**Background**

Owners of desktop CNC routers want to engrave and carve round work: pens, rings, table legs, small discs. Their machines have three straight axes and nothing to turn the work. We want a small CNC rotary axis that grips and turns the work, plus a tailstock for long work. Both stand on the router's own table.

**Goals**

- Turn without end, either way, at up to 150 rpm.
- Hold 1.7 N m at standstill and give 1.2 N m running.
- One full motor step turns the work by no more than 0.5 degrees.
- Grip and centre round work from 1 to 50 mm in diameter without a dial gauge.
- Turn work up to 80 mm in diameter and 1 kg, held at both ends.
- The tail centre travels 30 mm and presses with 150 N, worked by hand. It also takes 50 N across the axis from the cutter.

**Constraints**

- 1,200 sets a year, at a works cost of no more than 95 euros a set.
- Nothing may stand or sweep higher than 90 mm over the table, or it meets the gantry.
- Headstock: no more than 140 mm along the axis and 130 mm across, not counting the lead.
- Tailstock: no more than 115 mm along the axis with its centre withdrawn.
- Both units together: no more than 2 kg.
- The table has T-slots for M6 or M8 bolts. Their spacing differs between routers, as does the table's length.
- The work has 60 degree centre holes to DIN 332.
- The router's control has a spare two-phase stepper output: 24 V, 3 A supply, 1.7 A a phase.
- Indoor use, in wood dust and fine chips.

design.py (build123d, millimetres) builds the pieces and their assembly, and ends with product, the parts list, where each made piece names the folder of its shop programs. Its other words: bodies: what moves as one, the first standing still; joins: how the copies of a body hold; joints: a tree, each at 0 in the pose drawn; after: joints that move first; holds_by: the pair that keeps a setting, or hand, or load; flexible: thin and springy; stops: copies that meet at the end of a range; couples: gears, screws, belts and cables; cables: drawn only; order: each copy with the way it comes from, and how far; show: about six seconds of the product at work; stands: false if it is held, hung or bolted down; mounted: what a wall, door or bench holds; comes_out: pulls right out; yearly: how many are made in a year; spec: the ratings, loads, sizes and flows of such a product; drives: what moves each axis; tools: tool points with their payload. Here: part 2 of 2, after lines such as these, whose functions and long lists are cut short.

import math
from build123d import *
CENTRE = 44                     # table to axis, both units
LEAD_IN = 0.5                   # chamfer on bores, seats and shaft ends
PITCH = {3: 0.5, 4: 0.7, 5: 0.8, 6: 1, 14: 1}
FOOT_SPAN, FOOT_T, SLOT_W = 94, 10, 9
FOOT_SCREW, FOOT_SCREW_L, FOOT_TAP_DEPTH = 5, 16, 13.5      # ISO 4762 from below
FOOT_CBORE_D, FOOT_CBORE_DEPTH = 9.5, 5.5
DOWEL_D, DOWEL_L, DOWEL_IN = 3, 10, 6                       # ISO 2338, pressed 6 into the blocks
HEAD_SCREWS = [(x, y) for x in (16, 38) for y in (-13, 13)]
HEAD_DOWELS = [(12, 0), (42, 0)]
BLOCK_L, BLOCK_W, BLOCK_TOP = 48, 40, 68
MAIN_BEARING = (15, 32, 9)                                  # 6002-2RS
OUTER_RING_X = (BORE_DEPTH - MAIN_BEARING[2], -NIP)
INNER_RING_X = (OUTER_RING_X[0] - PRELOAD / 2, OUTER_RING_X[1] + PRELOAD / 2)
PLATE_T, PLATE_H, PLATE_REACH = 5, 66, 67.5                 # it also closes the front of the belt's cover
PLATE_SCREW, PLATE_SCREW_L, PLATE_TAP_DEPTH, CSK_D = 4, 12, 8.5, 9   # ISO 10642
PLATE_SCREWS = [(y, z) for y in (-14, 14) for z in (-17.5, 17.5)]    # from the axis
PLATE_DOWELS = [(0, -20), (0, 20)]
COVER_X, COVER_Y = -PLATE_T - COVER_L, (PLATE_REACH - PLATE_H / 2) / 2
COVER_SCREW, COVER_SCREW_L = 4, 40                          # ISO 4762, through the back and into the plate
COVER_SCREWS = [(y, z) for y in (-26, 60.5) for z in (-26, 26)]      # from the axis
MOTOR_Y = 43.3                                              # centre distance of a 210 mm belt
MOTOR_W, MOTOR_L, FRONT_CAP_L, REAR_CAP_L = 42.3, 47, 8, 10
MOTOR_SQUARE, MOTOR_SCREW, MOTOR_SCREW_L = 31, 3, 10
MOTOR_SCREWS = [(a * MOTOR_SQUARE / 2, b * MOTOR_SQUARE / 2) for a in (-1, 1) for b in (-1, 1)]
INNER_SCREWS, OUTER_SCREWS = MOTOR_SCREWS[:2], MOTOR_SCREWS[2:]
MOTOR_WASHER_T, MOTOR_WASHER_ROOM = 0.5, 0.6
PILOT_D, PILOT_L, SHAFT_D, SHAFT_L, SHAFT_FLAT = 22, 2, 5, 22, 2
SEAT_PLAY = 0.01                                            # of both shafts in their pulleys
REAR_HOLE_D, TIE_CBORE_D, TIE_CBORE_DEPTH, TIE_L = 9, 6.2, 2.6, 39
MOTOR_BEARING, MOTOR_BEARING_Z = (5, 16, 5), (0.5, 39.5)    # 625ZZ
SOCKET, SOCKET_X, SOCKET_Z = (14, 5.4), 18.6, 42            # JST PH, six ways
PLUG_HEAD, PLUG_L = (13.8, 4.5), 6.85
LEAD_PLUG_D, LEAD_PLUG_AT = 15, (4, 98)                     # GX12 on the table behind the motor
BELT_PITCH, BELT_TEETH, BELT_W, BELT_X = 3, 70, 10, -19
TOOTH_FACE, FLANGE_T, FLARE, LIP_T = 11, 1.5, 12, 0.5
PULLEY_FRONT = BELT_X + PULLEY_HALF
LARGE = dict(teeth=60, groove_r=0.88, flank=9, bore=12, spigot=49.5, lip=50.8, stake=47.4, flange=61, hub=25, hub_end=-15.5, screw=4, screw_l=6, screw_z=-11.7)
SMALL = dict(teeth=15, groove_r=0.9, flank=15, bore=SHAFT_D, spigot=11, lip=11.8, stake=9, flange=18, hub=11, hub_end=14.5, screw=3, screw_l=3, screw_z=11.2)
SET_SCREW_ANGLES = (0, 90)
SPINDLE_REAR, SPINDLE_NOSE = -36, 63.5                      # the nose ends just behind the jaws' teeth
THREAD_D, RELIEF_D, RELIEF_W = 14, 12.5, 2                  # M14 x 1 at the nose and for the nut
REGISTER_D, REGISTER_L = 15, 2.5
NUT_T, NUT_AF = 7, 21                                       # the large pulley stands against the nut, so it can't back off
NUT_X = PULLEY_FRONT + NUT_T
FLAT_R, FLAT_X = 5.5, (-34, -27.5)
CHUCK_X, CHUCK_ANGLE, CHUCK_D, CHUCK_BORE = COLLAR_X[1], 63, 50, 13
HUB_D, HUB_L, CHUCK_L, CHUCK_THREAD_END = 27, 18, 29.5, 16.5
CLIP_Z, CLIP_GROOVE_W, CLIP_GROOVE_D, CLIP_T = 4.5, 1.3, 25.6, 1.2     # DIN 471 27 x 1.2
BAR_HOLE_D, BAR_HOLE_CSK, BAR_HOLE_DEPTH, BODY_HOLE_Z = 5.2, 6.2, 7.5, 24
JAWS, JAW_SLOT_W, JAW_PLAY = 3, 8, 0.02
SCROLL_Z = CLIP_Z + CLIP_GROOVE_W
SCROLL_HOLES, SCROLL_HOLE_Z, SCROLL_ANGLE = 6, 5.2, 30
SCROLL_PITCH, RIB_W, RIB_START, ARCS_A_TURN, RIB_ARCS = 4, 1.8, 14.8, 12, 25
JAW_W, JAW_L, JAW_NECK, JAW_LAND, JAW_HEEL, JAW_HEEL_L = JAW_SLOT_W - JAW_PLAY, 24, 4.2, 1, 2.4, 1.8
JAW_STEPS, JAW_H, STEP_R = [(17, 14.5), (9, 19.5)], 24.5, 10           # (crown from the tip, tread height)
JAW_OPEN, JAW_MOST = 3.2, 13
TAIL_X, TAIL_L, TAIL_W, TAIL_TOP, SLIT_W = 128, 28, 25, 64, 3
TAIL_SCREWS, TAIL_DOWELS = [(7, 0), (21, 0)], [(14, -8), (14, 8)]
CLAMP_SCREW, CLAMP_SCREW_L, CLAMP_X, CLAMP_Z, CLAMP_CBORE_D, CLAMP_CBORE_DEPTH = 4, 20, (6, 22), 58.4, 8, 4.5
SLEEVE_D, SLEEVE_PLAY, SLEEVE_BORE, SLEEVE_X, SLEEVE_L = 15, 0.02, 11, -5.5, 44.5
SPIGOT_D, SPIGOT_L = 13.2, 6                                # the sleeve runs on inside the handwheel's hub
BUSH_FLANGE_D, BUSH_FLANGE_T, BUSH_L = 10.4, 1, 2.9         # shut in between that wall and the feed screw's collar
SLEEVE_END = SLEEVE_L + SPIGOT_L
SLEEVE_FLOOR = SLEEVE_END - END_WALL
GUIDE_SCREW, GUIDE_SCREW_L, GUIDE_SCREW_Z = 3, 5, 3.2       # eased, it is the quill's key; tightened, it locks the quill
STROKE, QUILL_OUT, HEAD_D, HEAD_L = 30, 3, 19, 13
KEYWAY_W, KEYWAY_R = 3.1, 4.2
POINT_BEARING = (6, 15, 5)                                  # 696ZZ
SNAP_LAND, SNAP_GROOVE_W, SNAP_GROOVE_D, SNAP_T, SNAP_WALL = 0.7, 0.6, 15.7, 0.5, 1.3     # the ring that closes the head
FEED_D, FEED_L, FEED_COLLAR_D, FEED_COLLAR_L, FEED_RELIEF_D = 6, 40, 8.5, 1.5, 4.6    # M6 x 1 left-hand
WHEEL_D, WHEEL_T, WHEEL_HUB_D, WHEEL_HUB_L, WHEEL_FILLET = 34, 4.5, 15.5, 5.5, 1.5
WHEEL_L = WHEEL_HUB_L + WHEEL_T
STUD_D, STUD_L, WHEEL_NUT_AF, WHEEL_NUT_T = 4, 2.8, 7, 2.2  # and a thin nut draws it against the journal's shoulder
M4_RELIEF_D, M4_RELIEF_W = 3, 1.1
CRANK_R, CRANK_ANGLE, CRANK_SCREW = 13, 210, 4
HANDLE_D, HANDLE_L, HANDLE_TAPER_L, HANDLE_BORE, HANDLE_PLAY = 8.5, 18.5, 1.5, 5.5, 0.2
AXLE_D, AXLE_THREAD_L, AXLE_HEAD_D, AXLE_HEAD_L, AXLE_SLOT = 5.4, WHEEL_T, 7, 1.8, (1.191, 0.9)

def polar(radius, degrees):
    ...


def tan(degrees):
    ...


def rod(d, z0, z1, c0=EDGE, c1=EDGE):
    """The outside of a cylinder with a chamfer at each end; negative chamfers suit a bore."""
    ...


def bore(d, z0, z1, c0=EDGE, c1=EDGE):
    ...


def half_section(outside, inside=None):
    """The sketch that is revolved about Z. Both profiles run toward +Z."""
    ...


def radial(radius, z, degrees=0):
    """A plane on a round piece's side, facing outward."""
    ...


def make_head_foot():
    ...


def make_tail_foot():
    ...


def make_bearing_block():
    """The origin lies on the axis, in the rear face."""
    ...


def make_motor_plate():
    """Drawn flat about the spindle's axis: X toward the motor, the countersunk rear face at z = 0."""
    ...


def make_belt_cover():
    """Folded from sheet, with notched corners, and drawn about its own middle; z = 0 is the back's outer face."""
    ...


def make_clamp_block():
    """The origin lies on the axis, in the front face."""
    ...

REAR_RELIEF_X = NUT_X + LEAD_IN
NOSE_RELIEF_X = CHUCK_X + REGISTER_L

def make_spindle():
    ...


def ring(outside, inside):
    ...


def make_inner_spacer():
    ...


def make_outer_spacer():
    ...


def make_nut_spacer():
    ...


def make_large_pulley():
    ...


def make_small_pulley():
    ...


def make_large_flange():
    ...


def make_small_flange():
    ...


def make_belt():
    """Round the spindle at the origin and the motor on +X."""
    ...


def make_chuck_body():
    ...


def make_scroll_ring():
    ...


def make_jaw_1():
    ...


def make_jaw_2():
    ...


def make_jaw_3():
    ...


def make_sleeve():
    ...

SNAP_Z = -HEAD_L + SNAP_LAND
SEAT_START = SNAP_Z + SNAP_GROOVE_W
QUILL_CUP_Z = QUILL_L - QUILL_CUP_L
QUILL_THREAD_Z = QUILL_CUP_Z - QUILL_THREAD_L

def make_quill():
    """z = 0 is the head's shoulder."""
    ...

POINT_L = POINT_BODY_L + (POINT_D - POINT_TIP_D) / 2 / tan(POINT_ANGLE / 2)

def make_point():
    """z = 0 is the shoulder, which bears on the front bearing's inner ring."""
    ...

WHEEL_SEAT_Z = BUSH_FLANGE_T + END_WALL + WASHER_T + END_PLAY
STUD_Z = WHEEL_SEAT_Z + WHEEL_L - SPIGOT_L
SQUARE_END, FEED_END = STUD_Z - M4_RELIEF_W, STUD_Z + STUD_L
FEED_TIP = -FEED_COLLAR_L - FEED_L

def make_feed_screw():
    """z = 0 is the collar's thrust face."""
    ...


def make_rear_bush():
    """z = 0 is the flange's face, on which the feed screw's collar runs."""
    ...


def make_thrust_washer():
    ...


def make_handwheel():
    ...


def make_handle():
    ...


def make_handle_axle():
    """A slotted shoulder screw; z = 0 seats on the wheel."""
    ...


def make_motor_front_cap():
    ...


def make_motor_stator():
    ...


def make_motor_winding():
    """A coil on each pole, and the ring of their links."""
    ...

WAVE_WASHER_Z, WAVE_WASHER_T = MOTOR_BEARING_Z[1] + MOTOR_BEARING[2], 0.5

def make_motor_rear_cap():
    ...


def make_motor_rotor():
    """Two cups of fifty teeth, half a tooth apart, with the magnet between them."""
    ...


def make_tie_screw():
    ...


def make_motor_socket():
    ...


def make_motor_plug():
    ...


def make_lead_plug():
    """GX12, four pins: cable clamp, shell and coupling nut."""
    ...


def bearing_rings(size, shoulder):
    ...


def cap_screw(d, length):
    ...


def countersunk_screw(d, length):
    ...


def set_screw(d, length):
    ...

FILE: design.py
def thin_nut(d, across, height):
    with BuildPart() as part:
        with BuildSketch():
            RegularPolygon(across / 2, 6, major_radius=False)
        extrude(amount=height)
        revolve(half_section([(across, 0), (1.2 * across, 0.08 * across), (1.2 * across, height - 0.08 * across), (across, height)], bore(d, 0, height, 0, 0)), Axis.Z, mode=Mode.INTERSECT)
    return part.part


def make_snap_ring():
    with BuildPart() as part:
        with BuildSketch():
            Circle(SNAP_GROOVE_D / 2)
            Circle(SNAP_GROOVE_D / 2 - SNAP_WALL, mode=Mode.SUBTRACT)
            Rectangle(HEAD_D, 3, align=(Align.MIN, Align.CENTER), mode=Mode.SUBTRACT)
        extrude(amount=SNAP_T)
    return part.part


def make_circlip():
    """DIN 471, 27 x 1.2: widest opposite its lugs."""
    with BuildPart() as part:
        with BuildSketch():
            with Locations((-0.7, 0)):
                Circle(CLIP_GROOVE_D / 2 + 2.6)
            with Locations([polar(CLIP_GROOVE_D / 2 + 2.3, a) for a in (-13, 13)]):
                Circle(2.4)
                Circle(1, mode=Mode.SUBTRACT)
            Circle(CLIP_GROOVE_D / 2, mode=Mode.SUBTRACT)
            Rectangle(HUB_D, 2.4, align=(Align.MIN, Align.CENTER), mode=Mode.SUBTRACT)
        extrude(amount=CLIP_T)
    return part.part


# ---------------------------------------------------------------- assembly

def along(x, angle=0, y=0, z=CENTRE, way=1):
    """A piece's Z along the axis, and its X at that angle from +y toward +z."""
    return Location(Plane(origin=(x, y, z), x_dir=(0, *polar(1, angle)), z_dir=(way, 0, 0)))


def facing(x, y, z, way):
    return Location(Plane(origin=(x, y, z), z_dir=way))


LARGE_ANGLE, SMALL_ANGLE = 180 + 180 / LARGE["teeth"], 180 / SMALL["teeth"]     # a groove meets each belt tooth
JAW_ANGLES = [CHUCK_ANGLE + k * 360 / JAWS for k in range(JAWS)]
SLEEVE_AT = TAIL_X + SLEEVE_X
QUILL_AT = SLEEVE_AT - QUILL_OUT
BUSH_AT = SLEEVE_AT + SLEEVE_FLOOR - BUSH_FLANGE_T
WHEEL_AT = BUSH_AT + WHEEL_SEAT_Z - SPIGOT_L
CRANK_Y, CRANK_Z = polar(CRANK_R, CRANK_ANGLE)

if __name__ == "__main__":
    motor, large, small = along(0, y=MOTOR_Y), along(BELT_X, LARGE_ANGLE), along(BELT_X, SMALL_ANGLE, MOTOR_Y)
    sleeve, wheel = along(SLEEVE_AT, 90), along(WHEEL_AT, CRANK_ANGLE)
    crank = wheel * Pos(CRANK_R, 0, WHEEL_L)
    jaws = [along(CHUCK_X + HUB_L, a) * Pos(JAW_OPEN, 0, 0) for a in JAW_ANGLES]
    flanges = [Pos(0, 0, TOOTH_FACE / 2), Pos(0, 0, -TOOTH_FACE / 2) * Rot(180, 0, 0)]
    point_seats = [along(QUILL_AT + SEAT_START + k * POINT_BEARING[2]) for k in (1, 0)]
    on_feet = lambda head, tail: head + [(TAIL_X + x, y) for x, y in tail]
    main_inner, main_outer = bearing_rings(MAIN_BEARING, 20.4)
    point_inner, point_outer = bearing_rings(POINT_BEARING, 8.9)
    motor_inner, motor_outer = bearing_rings(MOTOR_BEARING, 8.5)
    dowel, washer = ring(rod(DOWEL_D, 0, DOWEL_L), None), ring(rod(7, 0, MOTOR_WASHER_T, 0, 0), bore(3.2, 0, MOTOR_WASHER_T, 0, 0))
    wave_washer = ring(rod(MOTOR_BEARING[1] - 0.2, 0, WAVE_WASHER_T, 0, 0), bore(11.5, 0, WAVE_WASHER_T, 0, 0))
    foot_screw, plate_screw = cap_screw(FOOT_SCREW, FOOT_SCREW_L), countersunk_screw(PLATE_SCREW, PLATE_SCREW_L)
    motor_screw, clamp_screw = cap_screw(MOTOR_SCREW, MOTOR_SCREW_L), cap_screw(CLAMP_SCREW, CLAMP_SCREW_L)
    cover_screw = cap_screw(COVER_SCREW, COVER_SCREW_L)
    large_screw, small_screw = (set_screw(p["screw"], p["screw_l"]) for p in (LARGE, SMALL))
    large_flange, small_flange, tie_screw = make_large_flange(), make_small_flange(), make_tie_screw()
    small_seats = (SHAFT_FLAT, (SHAFT_D - SEAT_PLAY) / 2)
    assembly = Compound(children=[
        Location() * make_head_foot(),  # Head foot-1
        Pos(0, 0, CENTRE) * make_bearing_block(),  # Bearing block-1
        along(-PLATE_T) * make_motor_plate(),  # Motor plate-1
        Pos(TAIL_X, 0, 0) * make_tail_foot(),  # Tail foot-1
        Pos(TAIL_X, 0, CENTRE) * make_clamp_block(),  # Clamp block-1
        *[facing(x, y, FOOT_CBORE_DEPTH, (0, 0, -1)) * foot_screw for x, y in on_feet(HEAD_SCREWS, TAIL_SCREWS)],  # Foot screw
        *[facing(x, y, FOOT_T + DOWEL_IN, (0, 0, -1)) * dowel for x, y in on_feet(HEAD_DOWELS, TAIL_DOWELS)],  # Dowel
        *[along(DOWEL_IN, 0, y, CENTRE + z, -1) * dowel for y, z in PLATE_DOWELS],  # Dowel
        *[along(-PLATE_T, 0, y, CENTRE + z, -1) * plate_screw for y, z in PLATE_SCREWS],  # Plate screw
        *[along(x) * main_outer for x in OUTER_RING_X],  # Spindle bearing outer ring
        *[along(x) * main_inner for x in INNER_RING_X],  # Spindle bearing inner ring
        along(OUTER_RING_X[1] + MAIN_BEARING[2]) * make_outer_spacer(),  # Outer spacer-1
        along(INNER_RING_X[1] + MAIN_BEARING[2]) * make_inner_spacer(),  # Inner spacer-1
        along(0, LARGE_ANGLE) * make_spindle(),  # Spindle-1
        along(NUT_X) * make_nut_spacer(),  # Nut spacer-1
        along(PULLEY_FRONT) * thin_nut(THREAD_D, NUT_AF, NUT_T),  # Lock nut-1
        large * make_large_pulley(),  # Large pulley-1
        *[large * side * large_flange for side in flanges],  # Large flange
        *[large * radial(FLAT_R + LARGE["screw_l"], LARGE["screw_z"], a).location * large_screw for a in SET_SCREW_ANGLES],  # Large pulley screw
        small * make_small_pulley(),  # Small pulley-1
        *[small * side * small_flange for side in flanges],  # Small flange
        *[small * radial(r + SMALL["screw_l"], SMALL["screw_z"], a).location * small_screw for r, a in zip(small_seats, SET_SCREW_ANGLES)],  # Small pulley screw
        along(BELT_X) * make_belt(),  # Belt-1
        motor * make_motor_front_cap(),  # Motor front cap-1
        motor * make_motor_stator(),  # Motor stator-1
        motor * make_motor_winding(),  # Motor winding-1
        motor * make_motor_rear_cap(),  # Motor rear cap-1
        along(0, SMALL_ANGLE, MOTOR_Y) * make_motor_rotor(),  # Motor rotor-1
        *[motor * Pos(0, 0, z) * motor_outer for z in MOTOR_BEARING_Z],  # Motor bearing outer ring
        *[motor * Pos(0, 0, z) * motor_inner for z in MOTOR_BEARING_Z],  # Motor bearing inner ring
        motor * Pos(0, 0, WAVE_WASHER_Z) * wave_washer,  # Motor wave washer-1
        *[motor * Pos(x, y, MOTOR_L - TIE_CBORE_DEPTH) * tie_screw for x, y in MOTOR_SCREWS],  # Motor tie screw
        motor * make_motor_socket(),  # Motor socket-1
        motor * make_motor_plug(),  # Motor plug-1
        along(LEAD_PLUG_AT[0], 0, LEAD_PLUG_AT[1], LEAD_PLUG_D / 2, -1) * make_lead_plug(),  # Lead plug-1
        *[along(-PLATE_T, 0, MOTOR_Y + y, CENTRE + z, -1) * washer for y, z in INNER_SCREWS],  # Slide washer
        *[along(-PLATE_T - MOTOR_WASHER_ROOM, 0, MOTOR_Y + y, CENTRE + z, -1) * motor_screw for y, z in INNER_SCREWS],  # Slide screw
        *[along(-PLATE_T, 0, MOTOR_Y + y, CENTRE + z, -1) * washer for y, z in OUTER_SCREWS],  # Motor washer
        *[along(-PLATE_T - MOTOR_WASHER_T, 0, MOTOR_Y + y, CENTRE + z, -1) * motor_screw for y, z in OUTER_SCREWS],  # Motor screw
        along(COVER_X, y=COVER_Y) * make_belt_cover(),  # Belt cover-1
        *[along(COVER_X, 0, y, CENTRE + z, -1) * cover_screw for y, z in COVER_SCREWS],  # Cover screw
        along(CHUCK_X, CHUCK_ANGLE) * make_chuck_body(),  # Chuck body-1
        along(CHUCK_X + SCROLL_Z, CHUCK_ANGLE + SCROLL_ANGLE) * make_scroll_ring(),  # Scroll ring-1
        along(CHUCK_X + SCROLL_Z - CLIP_T, 300) * make_circlip(),  # Circlip-1
        jaws[0] * make_jaw_1(),  # Jaw 1-1
        jaws[1] * make_jaw_2(),  # Jaw 2-1
        jaws[2] * make_jaw_3(),  # Jaw 3-1
        *[facing(TAIL_X + x, CLAMP_CBORE_DEPTH - TAIL_W / 2, CLAMP_Z, (0, -1, 0)) * clamp_screw for x in CLAMP_X],  # Clamp screw
        sleeve * make_sleeve(),  # Sleeve-1
        sleeve * radial(KEYWAY_R + 0.05 + GUIDE_SCREW_L, GUIDE_SCREW_Z).location * set_screw(GUIDE_SCREW, GUIDE_SCREW_L),  # Guide screw-1
        along(QUILL_AT, 90) * make_quill(),  # Quill-1
        *[seat * point_outer for seat in point_seats],  # Point bearing outer ring
        *[seat * point_inner for seat in point_seats],  # Point bearing inner ring
        along(QUILL_AT + SNAP_Z, 270) * make_snap_ring(),  # Snap ring-1
        along(QUILL_AT + SEAT_START) * make_point(),  # Point-1
        along(BUSH_AT, CRANK_ANGLE) * make_feed_screw(),  # Feed screw-1
        along(BUSH_AT) * make_rear_bush(),  # Rear bush-1
        along(SLEEVE_AT + SLEEVE_END) * make_thrust_washer(),  # Thrust washer-1
        wheel * make_handwheel(),  # Handwheel-1
        wheel * Pos(0, 0, WHEEL_L) * thin_nut(STUD_D, WHEEL_NUT_AF, WHEEL_NUT_T),  # Wheel nut-1
        crank * Pos(0, 0, HANDLE_PLAY / 2) * make_handle(),  # Handle-1
        crank * make_handle_axle(),  # Handle axle-1
    ])


def copies(name, *numbers):
    return [f"{name}-{n}" for n in numbers]


def made(material, finish, **more):
    return dict(material=material, finish=finish, **more)


def thread(male, d, start, end):
    return {"male": male, "d": d, "pitch": PITCH[d], "from": start, "to": end}


def put(names, way=None, travel=40, **more):
    return {"put": [names] if isinstance(names, str) else names, **({"from": list(way), "travel": travel} if way else {}), **more}


def outward(angle):
    return [0, *polar(1, angle)]


def hub_threads(pulley):
    return [thread(False, pulley["screw"], *([*polar(d / 2, a), pulley["screw_z"]] for d in (pulley["hub"], pulley["bore"]))) for a in SET_SCREW_ANGLES]


ALLOY, SATIN, BRIGHT = "aluminium 6061-T6", "aluminium", "polished steel"
MOTOR = "NEMA 17 hybrid stepper motor 42 x 47, two-phase, 1.8 deg, 1.7 A, 0.45 N m, 24 V"
CHUCK = "SANOU K01-50 three-jaw self-centring lever chuck, 50 mm, M14 x 1"
LARGE_PULLEY, SMALL_PULLEY = (f"timing pulley HTD 3M, {p['teeth']} teeth, for a {BELT_W} mm belt, two flanges, bore {p['bore']} H7" for p in (LARGE, SMALL))
FRONT, REAR, UP, DOWN = (1, 0, 0), (-1, 0, 0), (0, 0, 1), (0, 0, -1)
JAW_SHUT = JAW_LAND / 2 * tan(30) - JAW_OPEN
JAW_RANGE = [JAW_SHUT, JAW_MOST - JAW_OPEN]
SCROLL_RANGE = [travel * 360 / SCROLL_PITCH for travel in JAW_RANGE]
QUILL_RANGE = [-QUILL_OUT, STROKE - QUILL_OUT]
WHEEL_RANGE = [travel * 360 / PITCH[FEED_D] for travel in QUILL_RANGE]
MOTOR_CASE = ["Motor front cap-1", "Motor stator-1", "Motor rear cap-1", "Motor socket-1", "Motor wave washer-1", "Motor winding-1",
              *copies("Motor bearing outer ring", 1, 2), *copies("Motor tie screw", 1, 2, 3, 4)]
MOTOR_OUTPUT = ["Motor rotor-1", *copies("Motor bearing inner ring", 1, 2)]
CHUCK_PARTS = ["Chuck body-1", "Scroll ring-1", "Circlip-1", "Jaw 1-1", "Jaw 2-1", "Jaw 3-1"]

MADE = {
    "Head foot": made(ALLOY, SATIN),
    "Tail foot": made(ALLOY, SATIN),
    "Bearing block": made(ALLOY, SATIN),
    "Clamp block": made(ALLOY, SATIN),
    "Motor plate": made(ALLOY, SATIN),
    "Belt cover": made(ALLOY, SATIN),
    "Spindle": made("steel C45", "steel", threads=[thread(True, THREAD_D, [0, 0, NOSE_RELIEF_X + RELIEF_W], [0, 0, SPINDLE_NOSE]), thread(True, THREAD_D, [0, 0, PULLEY_FRONT], [0, 0, REAR_RELIEF_X])]),
    "Inner spacer": made("free-cutting steel 11SMnPb30", "steel"),
    "Outer spacer": made(ALLOY, SATIN),
    "Nut spacer": made("free-cutting steel 11SMnPb30", "blackened steel"),
    "Sleeve": made("free-cutting steel 11SMnPb30", "chrome"),
    "Quill": made("free-cutting steel 11SMnPb30", "chrome", threads=[thread(False, FEED_D, [0, 0, QUILL_THREAD_Z], [0, 0, QUILL_CUP_Z])]),
    "Point": made("bearing steel 100Cr6", BRIGHT),
    "Feed screw": made("steel C45", "steel", threads=[thread(True, FEED_D, [0, 0, FEED_TIP], [0, 0, -FEED_COLLAR_L - RELIEF_W]), thread(True, STUD_D, [0, 0, STUD_Z], [0, 0, FEED_END])]),
    "Rear bush": made("brass C360", "brass"),
    "Thrust washer": made("brass C360", "brass"),
    "Handwheel": made(ALLOY, SATIN, threads=[thread(False, CRANK_SCREW, [CRANK_R, 0, WHEEL_HUB_L], [CRANK_R, 0, WHEEL_L])]),
    "Handle": made("phenolic laminate", "#6b3d28 plastic"),
    "Handle axle": made("free-cutting steel 11SMnPb30", "chrome", threads=[thread(True, CRANK_SCREW, [0, 0, -AXLE_THREAD_L], [0, 0, -M4_RELIEF_W])]),
}

product = {
    "name": "CNC rotary axis with three-jaw chuck and tailstock",
    "yearly": 1200,
    "pieces": {
        **{name: {"folder": name.lower().replace(" ", "_"), **words} for name, words in MADE.items()},
        "Foot screw": {"bought": f"ISO4762 M{FOOT_SCREW}x{FOOT_SCREW_L}", "finish": "blackened steel"},
        "Clamp screw": {"bought": f"ISO4762 M{CLAMP_SCREW}x{CLAMP_SCREW_L}", "finish": "blackened steel"},
        "Cover screw": {"bought": f"ISO4762 M{COVER_SCREW}x{COVER_SCREW_L}", "finish": "blackened steel"},
        "Motor screw": {"bought": f"ISO4762 M{MOTOR_SCREW}x{MOTOR_SCREW_L}", "finish": "blackened steel"},
        "Motor washer": {"bought": f"ISO7089 M{MOTOR_SCREW}"},
        "Slide screw": {"bought": f"self-locking socket screw M{MOTOR_SCREW} x {MOTOR_SCREW_L} with nylon patch, DIN 912 and DIN 267-28", "material": "alloy steel 42CrMo4",
                        "finish": "blackened steel", "grams": 1, "threads": [thread(True, MOTOR_SCREW, [0, 0, 0], [0, 0, -MOTOR_SCREW_L])]},
        "Slide washer": {"bought": f"DIN137 M{MOTOR_SCREW}"},
        "Plate screw": {"bought": f"ISO10642 M{PLATE_SCREW}x{PLATE_SCREW_L}", "finish": "blackened steel"},
        "Large pulley screw": {"bought": f"ISO4026 M{LARGE['screw']}x{LARGE['screw_l']}", "finish": "blackened steel"},
        "Small pulley screw": {"bought": f"ISO4026 M{SMALL['screw']}x{SMALL['screw_l']}", "finish": "blackened steel"},
        "Guide screw": {"bought": f"self-locking set screw M{GUIDE_SCREW} x {GUIDE_SCREW_L} with nylon patch, DIN 913 and DIN 267-28", "material": "alloy steel 42CrMo4",
                        "finish": "blackened steel", "grams": 0.2, "threads": [thread(True, GUIDE_SCREW, [0, 0, 0], [0, 0, -GUIDE_SCREW_L])]},
        "Wheel nut": {"bought": f"ISO4035 M{STUD_D}"},
        "Dowel": {"bought": f"ISO2338 {DOWEL_D}x{DOWEL_L}"},
        "Lock nut": {"bought": f"ISO4035 M{THREAD_D}x1"},
        "Spindle bearing outer ring": {"bought": "BEARING 6002"},
        "Spindle bearing inner ring": {"bought": "BEARING 6002"},
        "Point bearing outer ring": {"bought": "BEARING 696"},
        "Point bearing inner ring": {"bought": "BEARING 696"},
        "Snap ring": {"bought": "light-duty retaining ring for a 15 mm bore, 0.5 thick", "material": "spring steel", "finish": "steel", "grams": 0.2, "flexible": True},
        "Chuck body": {"bought": CHUCK, "material": "steel C45", "finish": BRIGHT, "grams": 183,
                       "threads": [thread(False, THREAD_D, [0, 0, REGISTER_L + 2 * LEAD_IN], [0, 0, CHUCK_THREAD_END])]},
        "Scroll ring": {"bought": CHUCK, "material": "alloy steel 42CrMo4", "finish": "blackened steel", "grams": 98},
        **{f"Jaw {n}": {"bought": CHUCK, "material": "alloy steel 42CrMo4", "finish": "steel", "grams": 25} for n in (1, 2, 3)},
        "Circlip": {"bought": CHUCK, "material": "spring steel", "finish": "blackened steel", "grams": 2, "flexible": True},
        "Large pulley": {"bought": LARGE_PULLEY, "material": ALLOY, "finish": SATIN, "grams": 95, "threads": hub_threads(LARGE)},
        "Large flange": {"bought": LARGE_PULLEY, "material": "steel DC01", "finish": "zinc steel", "grams": 12},
        "Small pulley": {"bought": SMALL_PULLEY, "material": ALLOY, "finish": SATIN, "grams": 5, "threads": hub_threads(SMALL)},
        "Small flange": {"bought": SMALL_PULLEY, "material": "steel DC01", "finish": "zinc steel", "grams": 2},
        "Belt": {"bought": "timing belt HTD 210-3M-10", "material": "rubber", "finish": "black rubber", "grams": 5},
        "Motor front cap": {"bought": MOTOR, "material": "aluminium A380", "finish": SATIN, "grams": 28,
                            "threads": [thread(False, MOTOR_SCREW, [x, y, 0], [x, y, 5.2]) for x, y in MOTOR_SCREWS]},
        "Motor stator": {"bought": MOTOR, "material": "electrical steel M400-50A", "finish": "black paint", "grams": 165},
        "Motor winding": {"bought": MOTOR, "material": "copper", "finish": "copper", "grams": 28},
        "Motor rear cap": {"bought": MOTOR, "material": "aluminium A380", "finish": SATIN, "grams": 28},
        "Motor rotor": {"bought": MOTOR, "material": "steel C45", "finish": "steel", "grams": 95},
        "Motor bearing outer ring": {"bought": MOTOR, "material": "bearing steel 100Cr6", "finish": "steel", "grams": 3.5},
        "Motor bearing inner ring": {"bought": MOTOR, "material": "bearing steel 100Cr6", "finish": "steel", "grams": 1.5},
        "Motor wave washer": {"bought": MOTOR, "material": "spring steel", "finish": "blackened steel", "grams": 0.2},
        "Motor tie screw": {"bought": MOTOR, "material": "bolt steel 23MnB4", "finish": "zinc steel", "grams": 2},
        "Motor socket": {"bought": MOTOR, "material": "PA6", "finish": "white plastic", "grams": 0.5},
        "Motor plug": {"bought": "JST PHR-6 keyed plug, 2 A 100 V", "material": "PA6", "finish": "white plastic", "grams": 0.5},
        "Lead plug": {"bought": "GX12 four-pin keyed cable plug, 5 A 125 V", "material": "zinc", "finish": "chrome", "grams": 12},
    },
    "bodies": {
        "frame": ["Head foot-1"],
        "spindle": ["Spindle-1", *copies("Spindle bearing inner ring", 1, 2), "Inner spacer-1", "Nut spacer-1", "Lock nut-1", "Large pulley-1",
                    *copies("Large flange", 1, 2), *copies("Large pulley screw", 1, 2), "Chuck body-1", "Circlip-1"],
        "rotor": [*MOTOR_OUTPUT, "Small pulley-1", *copies("Small flange", 1, 2), *copies("Small pulley screw", 1, 2)],
        "scroll": ["Scroll ring-1"],
        **{f"jaw {n}": [f"Jaw {n}-1"] for n in (1, 2, 3)},
        "handwheel": ["Feed screw-1", "Handwheel-1", "Wheel nut-1", "Handle axle-1"],
        "handle": ["Handle-1"],
        "quill": ["Quill-1", "Snap ring-1", *copies("Point bearing outer ring", 1, 2)],
        "point": ["Point-1", *copies("Point bearing inner ring", 1, 2)],
    },
    "joins": [
        *[[f"Dowel-{n}", "Clamp block-1" if n in (3, 4) else "Bearing block-1", "press"] for n in range(1, 7)],
        *[[f"Point bearing inner ring-{n}", "Point-1", "press"] for n in (1, 2)],
        *[[f"Spindle bearing inner ring-{n}", "Spindle-1", "press"] for n in (1, 2)],
        ["Snap ring-1", "Quill-1", "snap"],
        ["Sleeve-1", "Clamp block-1", "clamp"],
        ["Motor plug-1", "Motor socket-1", "press"],        # it holds by its contacts and two small ribs, and pulls out by hand
    ],
    "joints": [
        {"name": "A", "type": "hinge", "on": "frame", "moves": "spindle", "at": [BLOCK_L / 2, 0, CENTRE], "axis": FRONT},
        {"name": "motor", "type": "hinge", "on": "frame", "moves": "rotor", "at": [MOTOR_L / 2, MOTOR_Y, CENTRE], "axis": FRONT},
        # The spiral rises 1.9 degrees and locks itself; 5 N m on the bars gives about 0.5 kN a jaw. Past its range the jaws wind out.
        # Grip: 0.6 to 26 between the tips, and 16 to 56 on the steps of the reversed jaws.
        {"name": "scroll", "type": "hinge", "on": "spindle", "moves": "scroll", "at": [CHUCK_X + SCROLL_Z + SCROLL_HOLE_Z, 0, CENTRE], "axis": REAR, "range": SCROLL_RANGE},
        *[{"name": f"jaw {n}", "type": "slide", "on": "spindle", "moves": f"jaw {n}", "axis": outward(a), "range": JAW_RANGE, "comes_out": True,
           "at": [CHUCK_X + BODY_HOLE_Z, polar(HUB_D / 2, a)[0], CENTRE + polar(HUB_D / 2, a)[1]]} for n, a in enumerate(JAW_ANGLES, 1)],
        {"name": "handwheel", "type": "hinge", "on": "frame", "moves": "handwheel", "at": [BUSH_AT + BUSH_L / 2, 0, CENTRE], "axis": REAR, "range": WHEEL_RANGE,
         "after": {"scroll": SCROLL_RANGE[1]}},
        {"name": "handle", "type": "hinge", "on": "handwheel", "moves": "handle", "at": [WHEEL_AT + WHEEL_L + HANDLE_L / 2, CRANK_Y, CENTRE + CRANK_Z], "axis": FRONT},
        {"name": "quill", "type": "slide", "on": "frame", "moves": "quill", "at": [TAIL_X, 0, CENTRE], "axis": REAR, "range": QUILL_RANGE,
         "holds_by": ["Guide screw-1", "Quill-1"]},
        {"name": "point", "type": "hinge", "on": "quill", "moves": "point", "at": [QUILL_AT - HEAD_L / 2, 0, CENTRE], "axis": FRONT},
    ],
    "stops": [
        {"joint": "scroll", "at": SCROLL_RANGE[0], "between": ["Jaw 1-1", "Jaw 2-1"]},
        {"joint": "quill", "at": QUILL_RANGE[0], "between": ["Quill-1", "Sleeve-1"]},
        {"joint": "quill", "at": QUILL_RANGE[1], "between": ["Quill-1", "Guide screw-1"]},
    ],
    "couples": [
        {"follows": "motor", "drive": "A", "ratio": LARGE["teeth"] / SMALL["teeth"], "between": ["Small pulley-1", "Large pulley-1"], "belt": "Belt-1"},
        *[{"follows": f"jaw {n}", "drive": "scroll", "ratio": SCROLL_PITCH / 360, "between": [f"Jaw {n}-1", "Scroll ring-1"]} for n in (1, 2, 3)],
        {"follows": "quill", "drive": "handwheel", "ratio": PITCH[FEED_D] / 360, "between": ["Quill-1", "Feed screw-1"], "left": True},
    ],
    # 0.45 N m holding and 0.32 running, times four, less 5% in the belt; toward top speed, 600 rpm at the motor, the torque falls
    "drives": [{"joint": "A", "by": ["Motor stator-1", "Motor rotor-1"], "rated": 1.2, "peak": 1.7, "speed": 900, "brake": False}],
    "tools": [{"on": "Chuck body-1", "at": [CHUCK_X + HUB_L + JAW_H, 0, CENTRE], "payload_kg": 1}],
    # One rail: 24 V 3 A from the router's control box, where the TB6600 driver sits, set to 1.7 A a phase; the router's stop button cuts that rail.
    "cables": [
        {"d": 1.3, "finish": f"{colour} plastic", "through": [
            ["frame", [SOCKET_Z, MOTOR_Y + SOCKET_X + 1 + PLUG_L, CENTRE + way], [0, 1, 0]],
            ["frame", [SOCKET_Z - 4 + u, 88 + v, 28], [-0.35, 0.35, -0.87]],
            ["frame", [LEAD_PLUG_AT[0], LEAD_PLUG_AT[1] + v, LEAD_PLUG_D / 2 - u], [-1, 0, 0]]]}
        for colour, way, u, v in (("black", 5, -0.8, 0.8), ("green", 1, 0.8, 0.8), ("red", -1, -0.8, -0.8), ("blue", -5, 0.8, -0.8))],
    "order": [
        put("Bearing block-1"),
        put(copies("Dowel", 1, 2), DOWN),
        put(copies("Dowel", 5, 6), REAR),
        put("Head foot-1", DOWN),
        put(copies("Foot screw", 1, 2, 3, 4), DOWN),
        # Block, bearings and their two fitted spacers stay together as a set.
        # Both bearings are pressed on by their inner rings, with the spindle's collar on the anvil; the collar passes through the lip.
        {"group": "spindle", "steps": [put("Spindle-1"), put(["Spindle bearing outer ring-1", "Spindle bearing inner ring-1"], REAR, 90)]},
        put("@spindle", REAR, 70),
        put("Inner spacer-1", REAR, 90),
        put("Outer spacer-1", REAR, 90),
        put(["Spindle bearing outer ring-2", "Spindle bearing inner ring-2"], REAR, 60),
        put("Motor plate-1", REAR, 60),
        put(copies("Plate screw", 1, 2, 3, 4), REAR),
        put("Nut spacer-1", REAR, 50),
        put("Lock nut-1", REAR, 50),                        # tightened to 20 N m
        put(MOTOR_CASE + MOTOR_OUTPUT, FRONT, 90),
        put(copies("Slide washer", 1, 2), REAR),
        put(copies("Slide screw", 1, 2), REAR),
        # With the motor slid in, the large pulley is started on its longer seat and carries the slack belt; the small one
        # is set in the loop and started on the motor's shaft, and both slide home. They are listed as one move
        {"group": "belt drive", "steps": [
            *[put([f"{size} pulley-1", *copies(f"{size} flange", 1, 2)], REAR) for size in ("Large", "Small")],
            put("Belt-1", in_place="wound")]},
        put("@belt drive", REAR),
        *[put(f"{size} pulley screw-{n}", outward(angle + a), 15)
          for size, angle in (("Large", LARGE_ANGLE), ("Small", SMALL_ANGLE)) for n, a in enumerate(SET_SCREW_ANGLES, 1)],
        # The motor is drawn out until each run of the belt pulls with 30 N, and locked there: a tighter belt overloads its shaft.
        put(copies("Motor washer", 1, 2), REAR),
        put(copies("Motor screw", 1, 2), REAR),
        put(CHUCK_PARTS, FRONT),
        # The cover follows the chuck, which is tightened against a spanner on the lock nut.
        put("Belt cover-1", REAR),
        put(copies("Cover screw", 1, 2, 3, 4), REAR),
        put("Motor plug-1", (0, 1, 0), 20),
        put("Lead plug-1", (0, 1, 0), 20),
        {"group": "tailstock", "steps": [
            put("Clamp block-1"),
            put(copies("Dowel", 3, 4), DOWN),
            put("Tail foot-1", DOWN),
            put(copies("Foot screw", 5, 6), DOWN),
            {"group": "feed", "steps": [
                put("Feed screw-1"), put("Rear bush-1", FRONT), put("Sleeve-1", FRONT, 70), put("Thrust washer-1", FRONT), put("Handwheel-1", FRONT),
                put("Wheel nut-1", FRONT), put("Handle-1", FRONT), put("Handle axle-1", FRONT)]},
            put("@feed", FRONT, 60),
            # The clamp screws are tightened in turn to 1.2 N m: more would pinch the quill in the sleeve.
            put(copies("Clamp screw", 1, 2), (0, -1, 0)),
            # The bearings are pressed onto the point by their inner rings, and then slide into the head with it: no force crosses the balls.
            {"group": "point", "steps": [
                put("Point-1"), *[put([f"Point bearing outer ring-{n}", f"Point bearing inner ring-{n}"], FRONT) for n in (2, 1)]]},
            {"group": "live centre", "steps": [put("Quill-1"), put("@point", REAR), put("Snap ring-1", REAR)]},
            put("@live centre", REAR, 60),
            put("Guide screw-1", UP, 15)]},
        put("@tailstock", FRONT),
    ],
    "show": [
        {"move": {"scroll": SCROLL_RANGE[1]}, "seconds": 1.2},
        {"move": {"handwheel": WHEEL_RANGE[1] * 0.6}, "seconds": 1.5},
        {"move": {"A": 90, "point": 90}, "seconds": 0.6},
        {"move": {"A": 720, "point": 720}, "seconds": 1.8, "steady": True},
        {"move": {"handwheel": 0}, "seconds": 1},
        {"move": {"scroll": 0}, "seconds": 0.8},
    ],
    "stands": False,
    "mounted": ["Head foot-1", "Tail foot-1"],
    "spec": {"grams": 1870, "size": [None, None, 77], "volts": 24, "mates": [["Motor plate-1", "NEMA 17"]],
             "work": [{"drive": "handwheel", "by": "hand", "out": "quill", "travel": STROKE, "newtons": 150}],
             "loads": [*[{"on": "Point-1", "newtons": newtons, "way": way, "at": [QUILL_AT + SEAT_START - POINT_L, 0, CENTRE]} for newtons, way in ((150, FRONT), (50, DOWN))],
                       {"on": "Chuck body-1", "newtons": 150, "way": FRONT, "at": [CHUCK_X + CHUCK_L, 0, CENTRE]}, {"joint": "A", "newton_metres": 1.7}]},
}
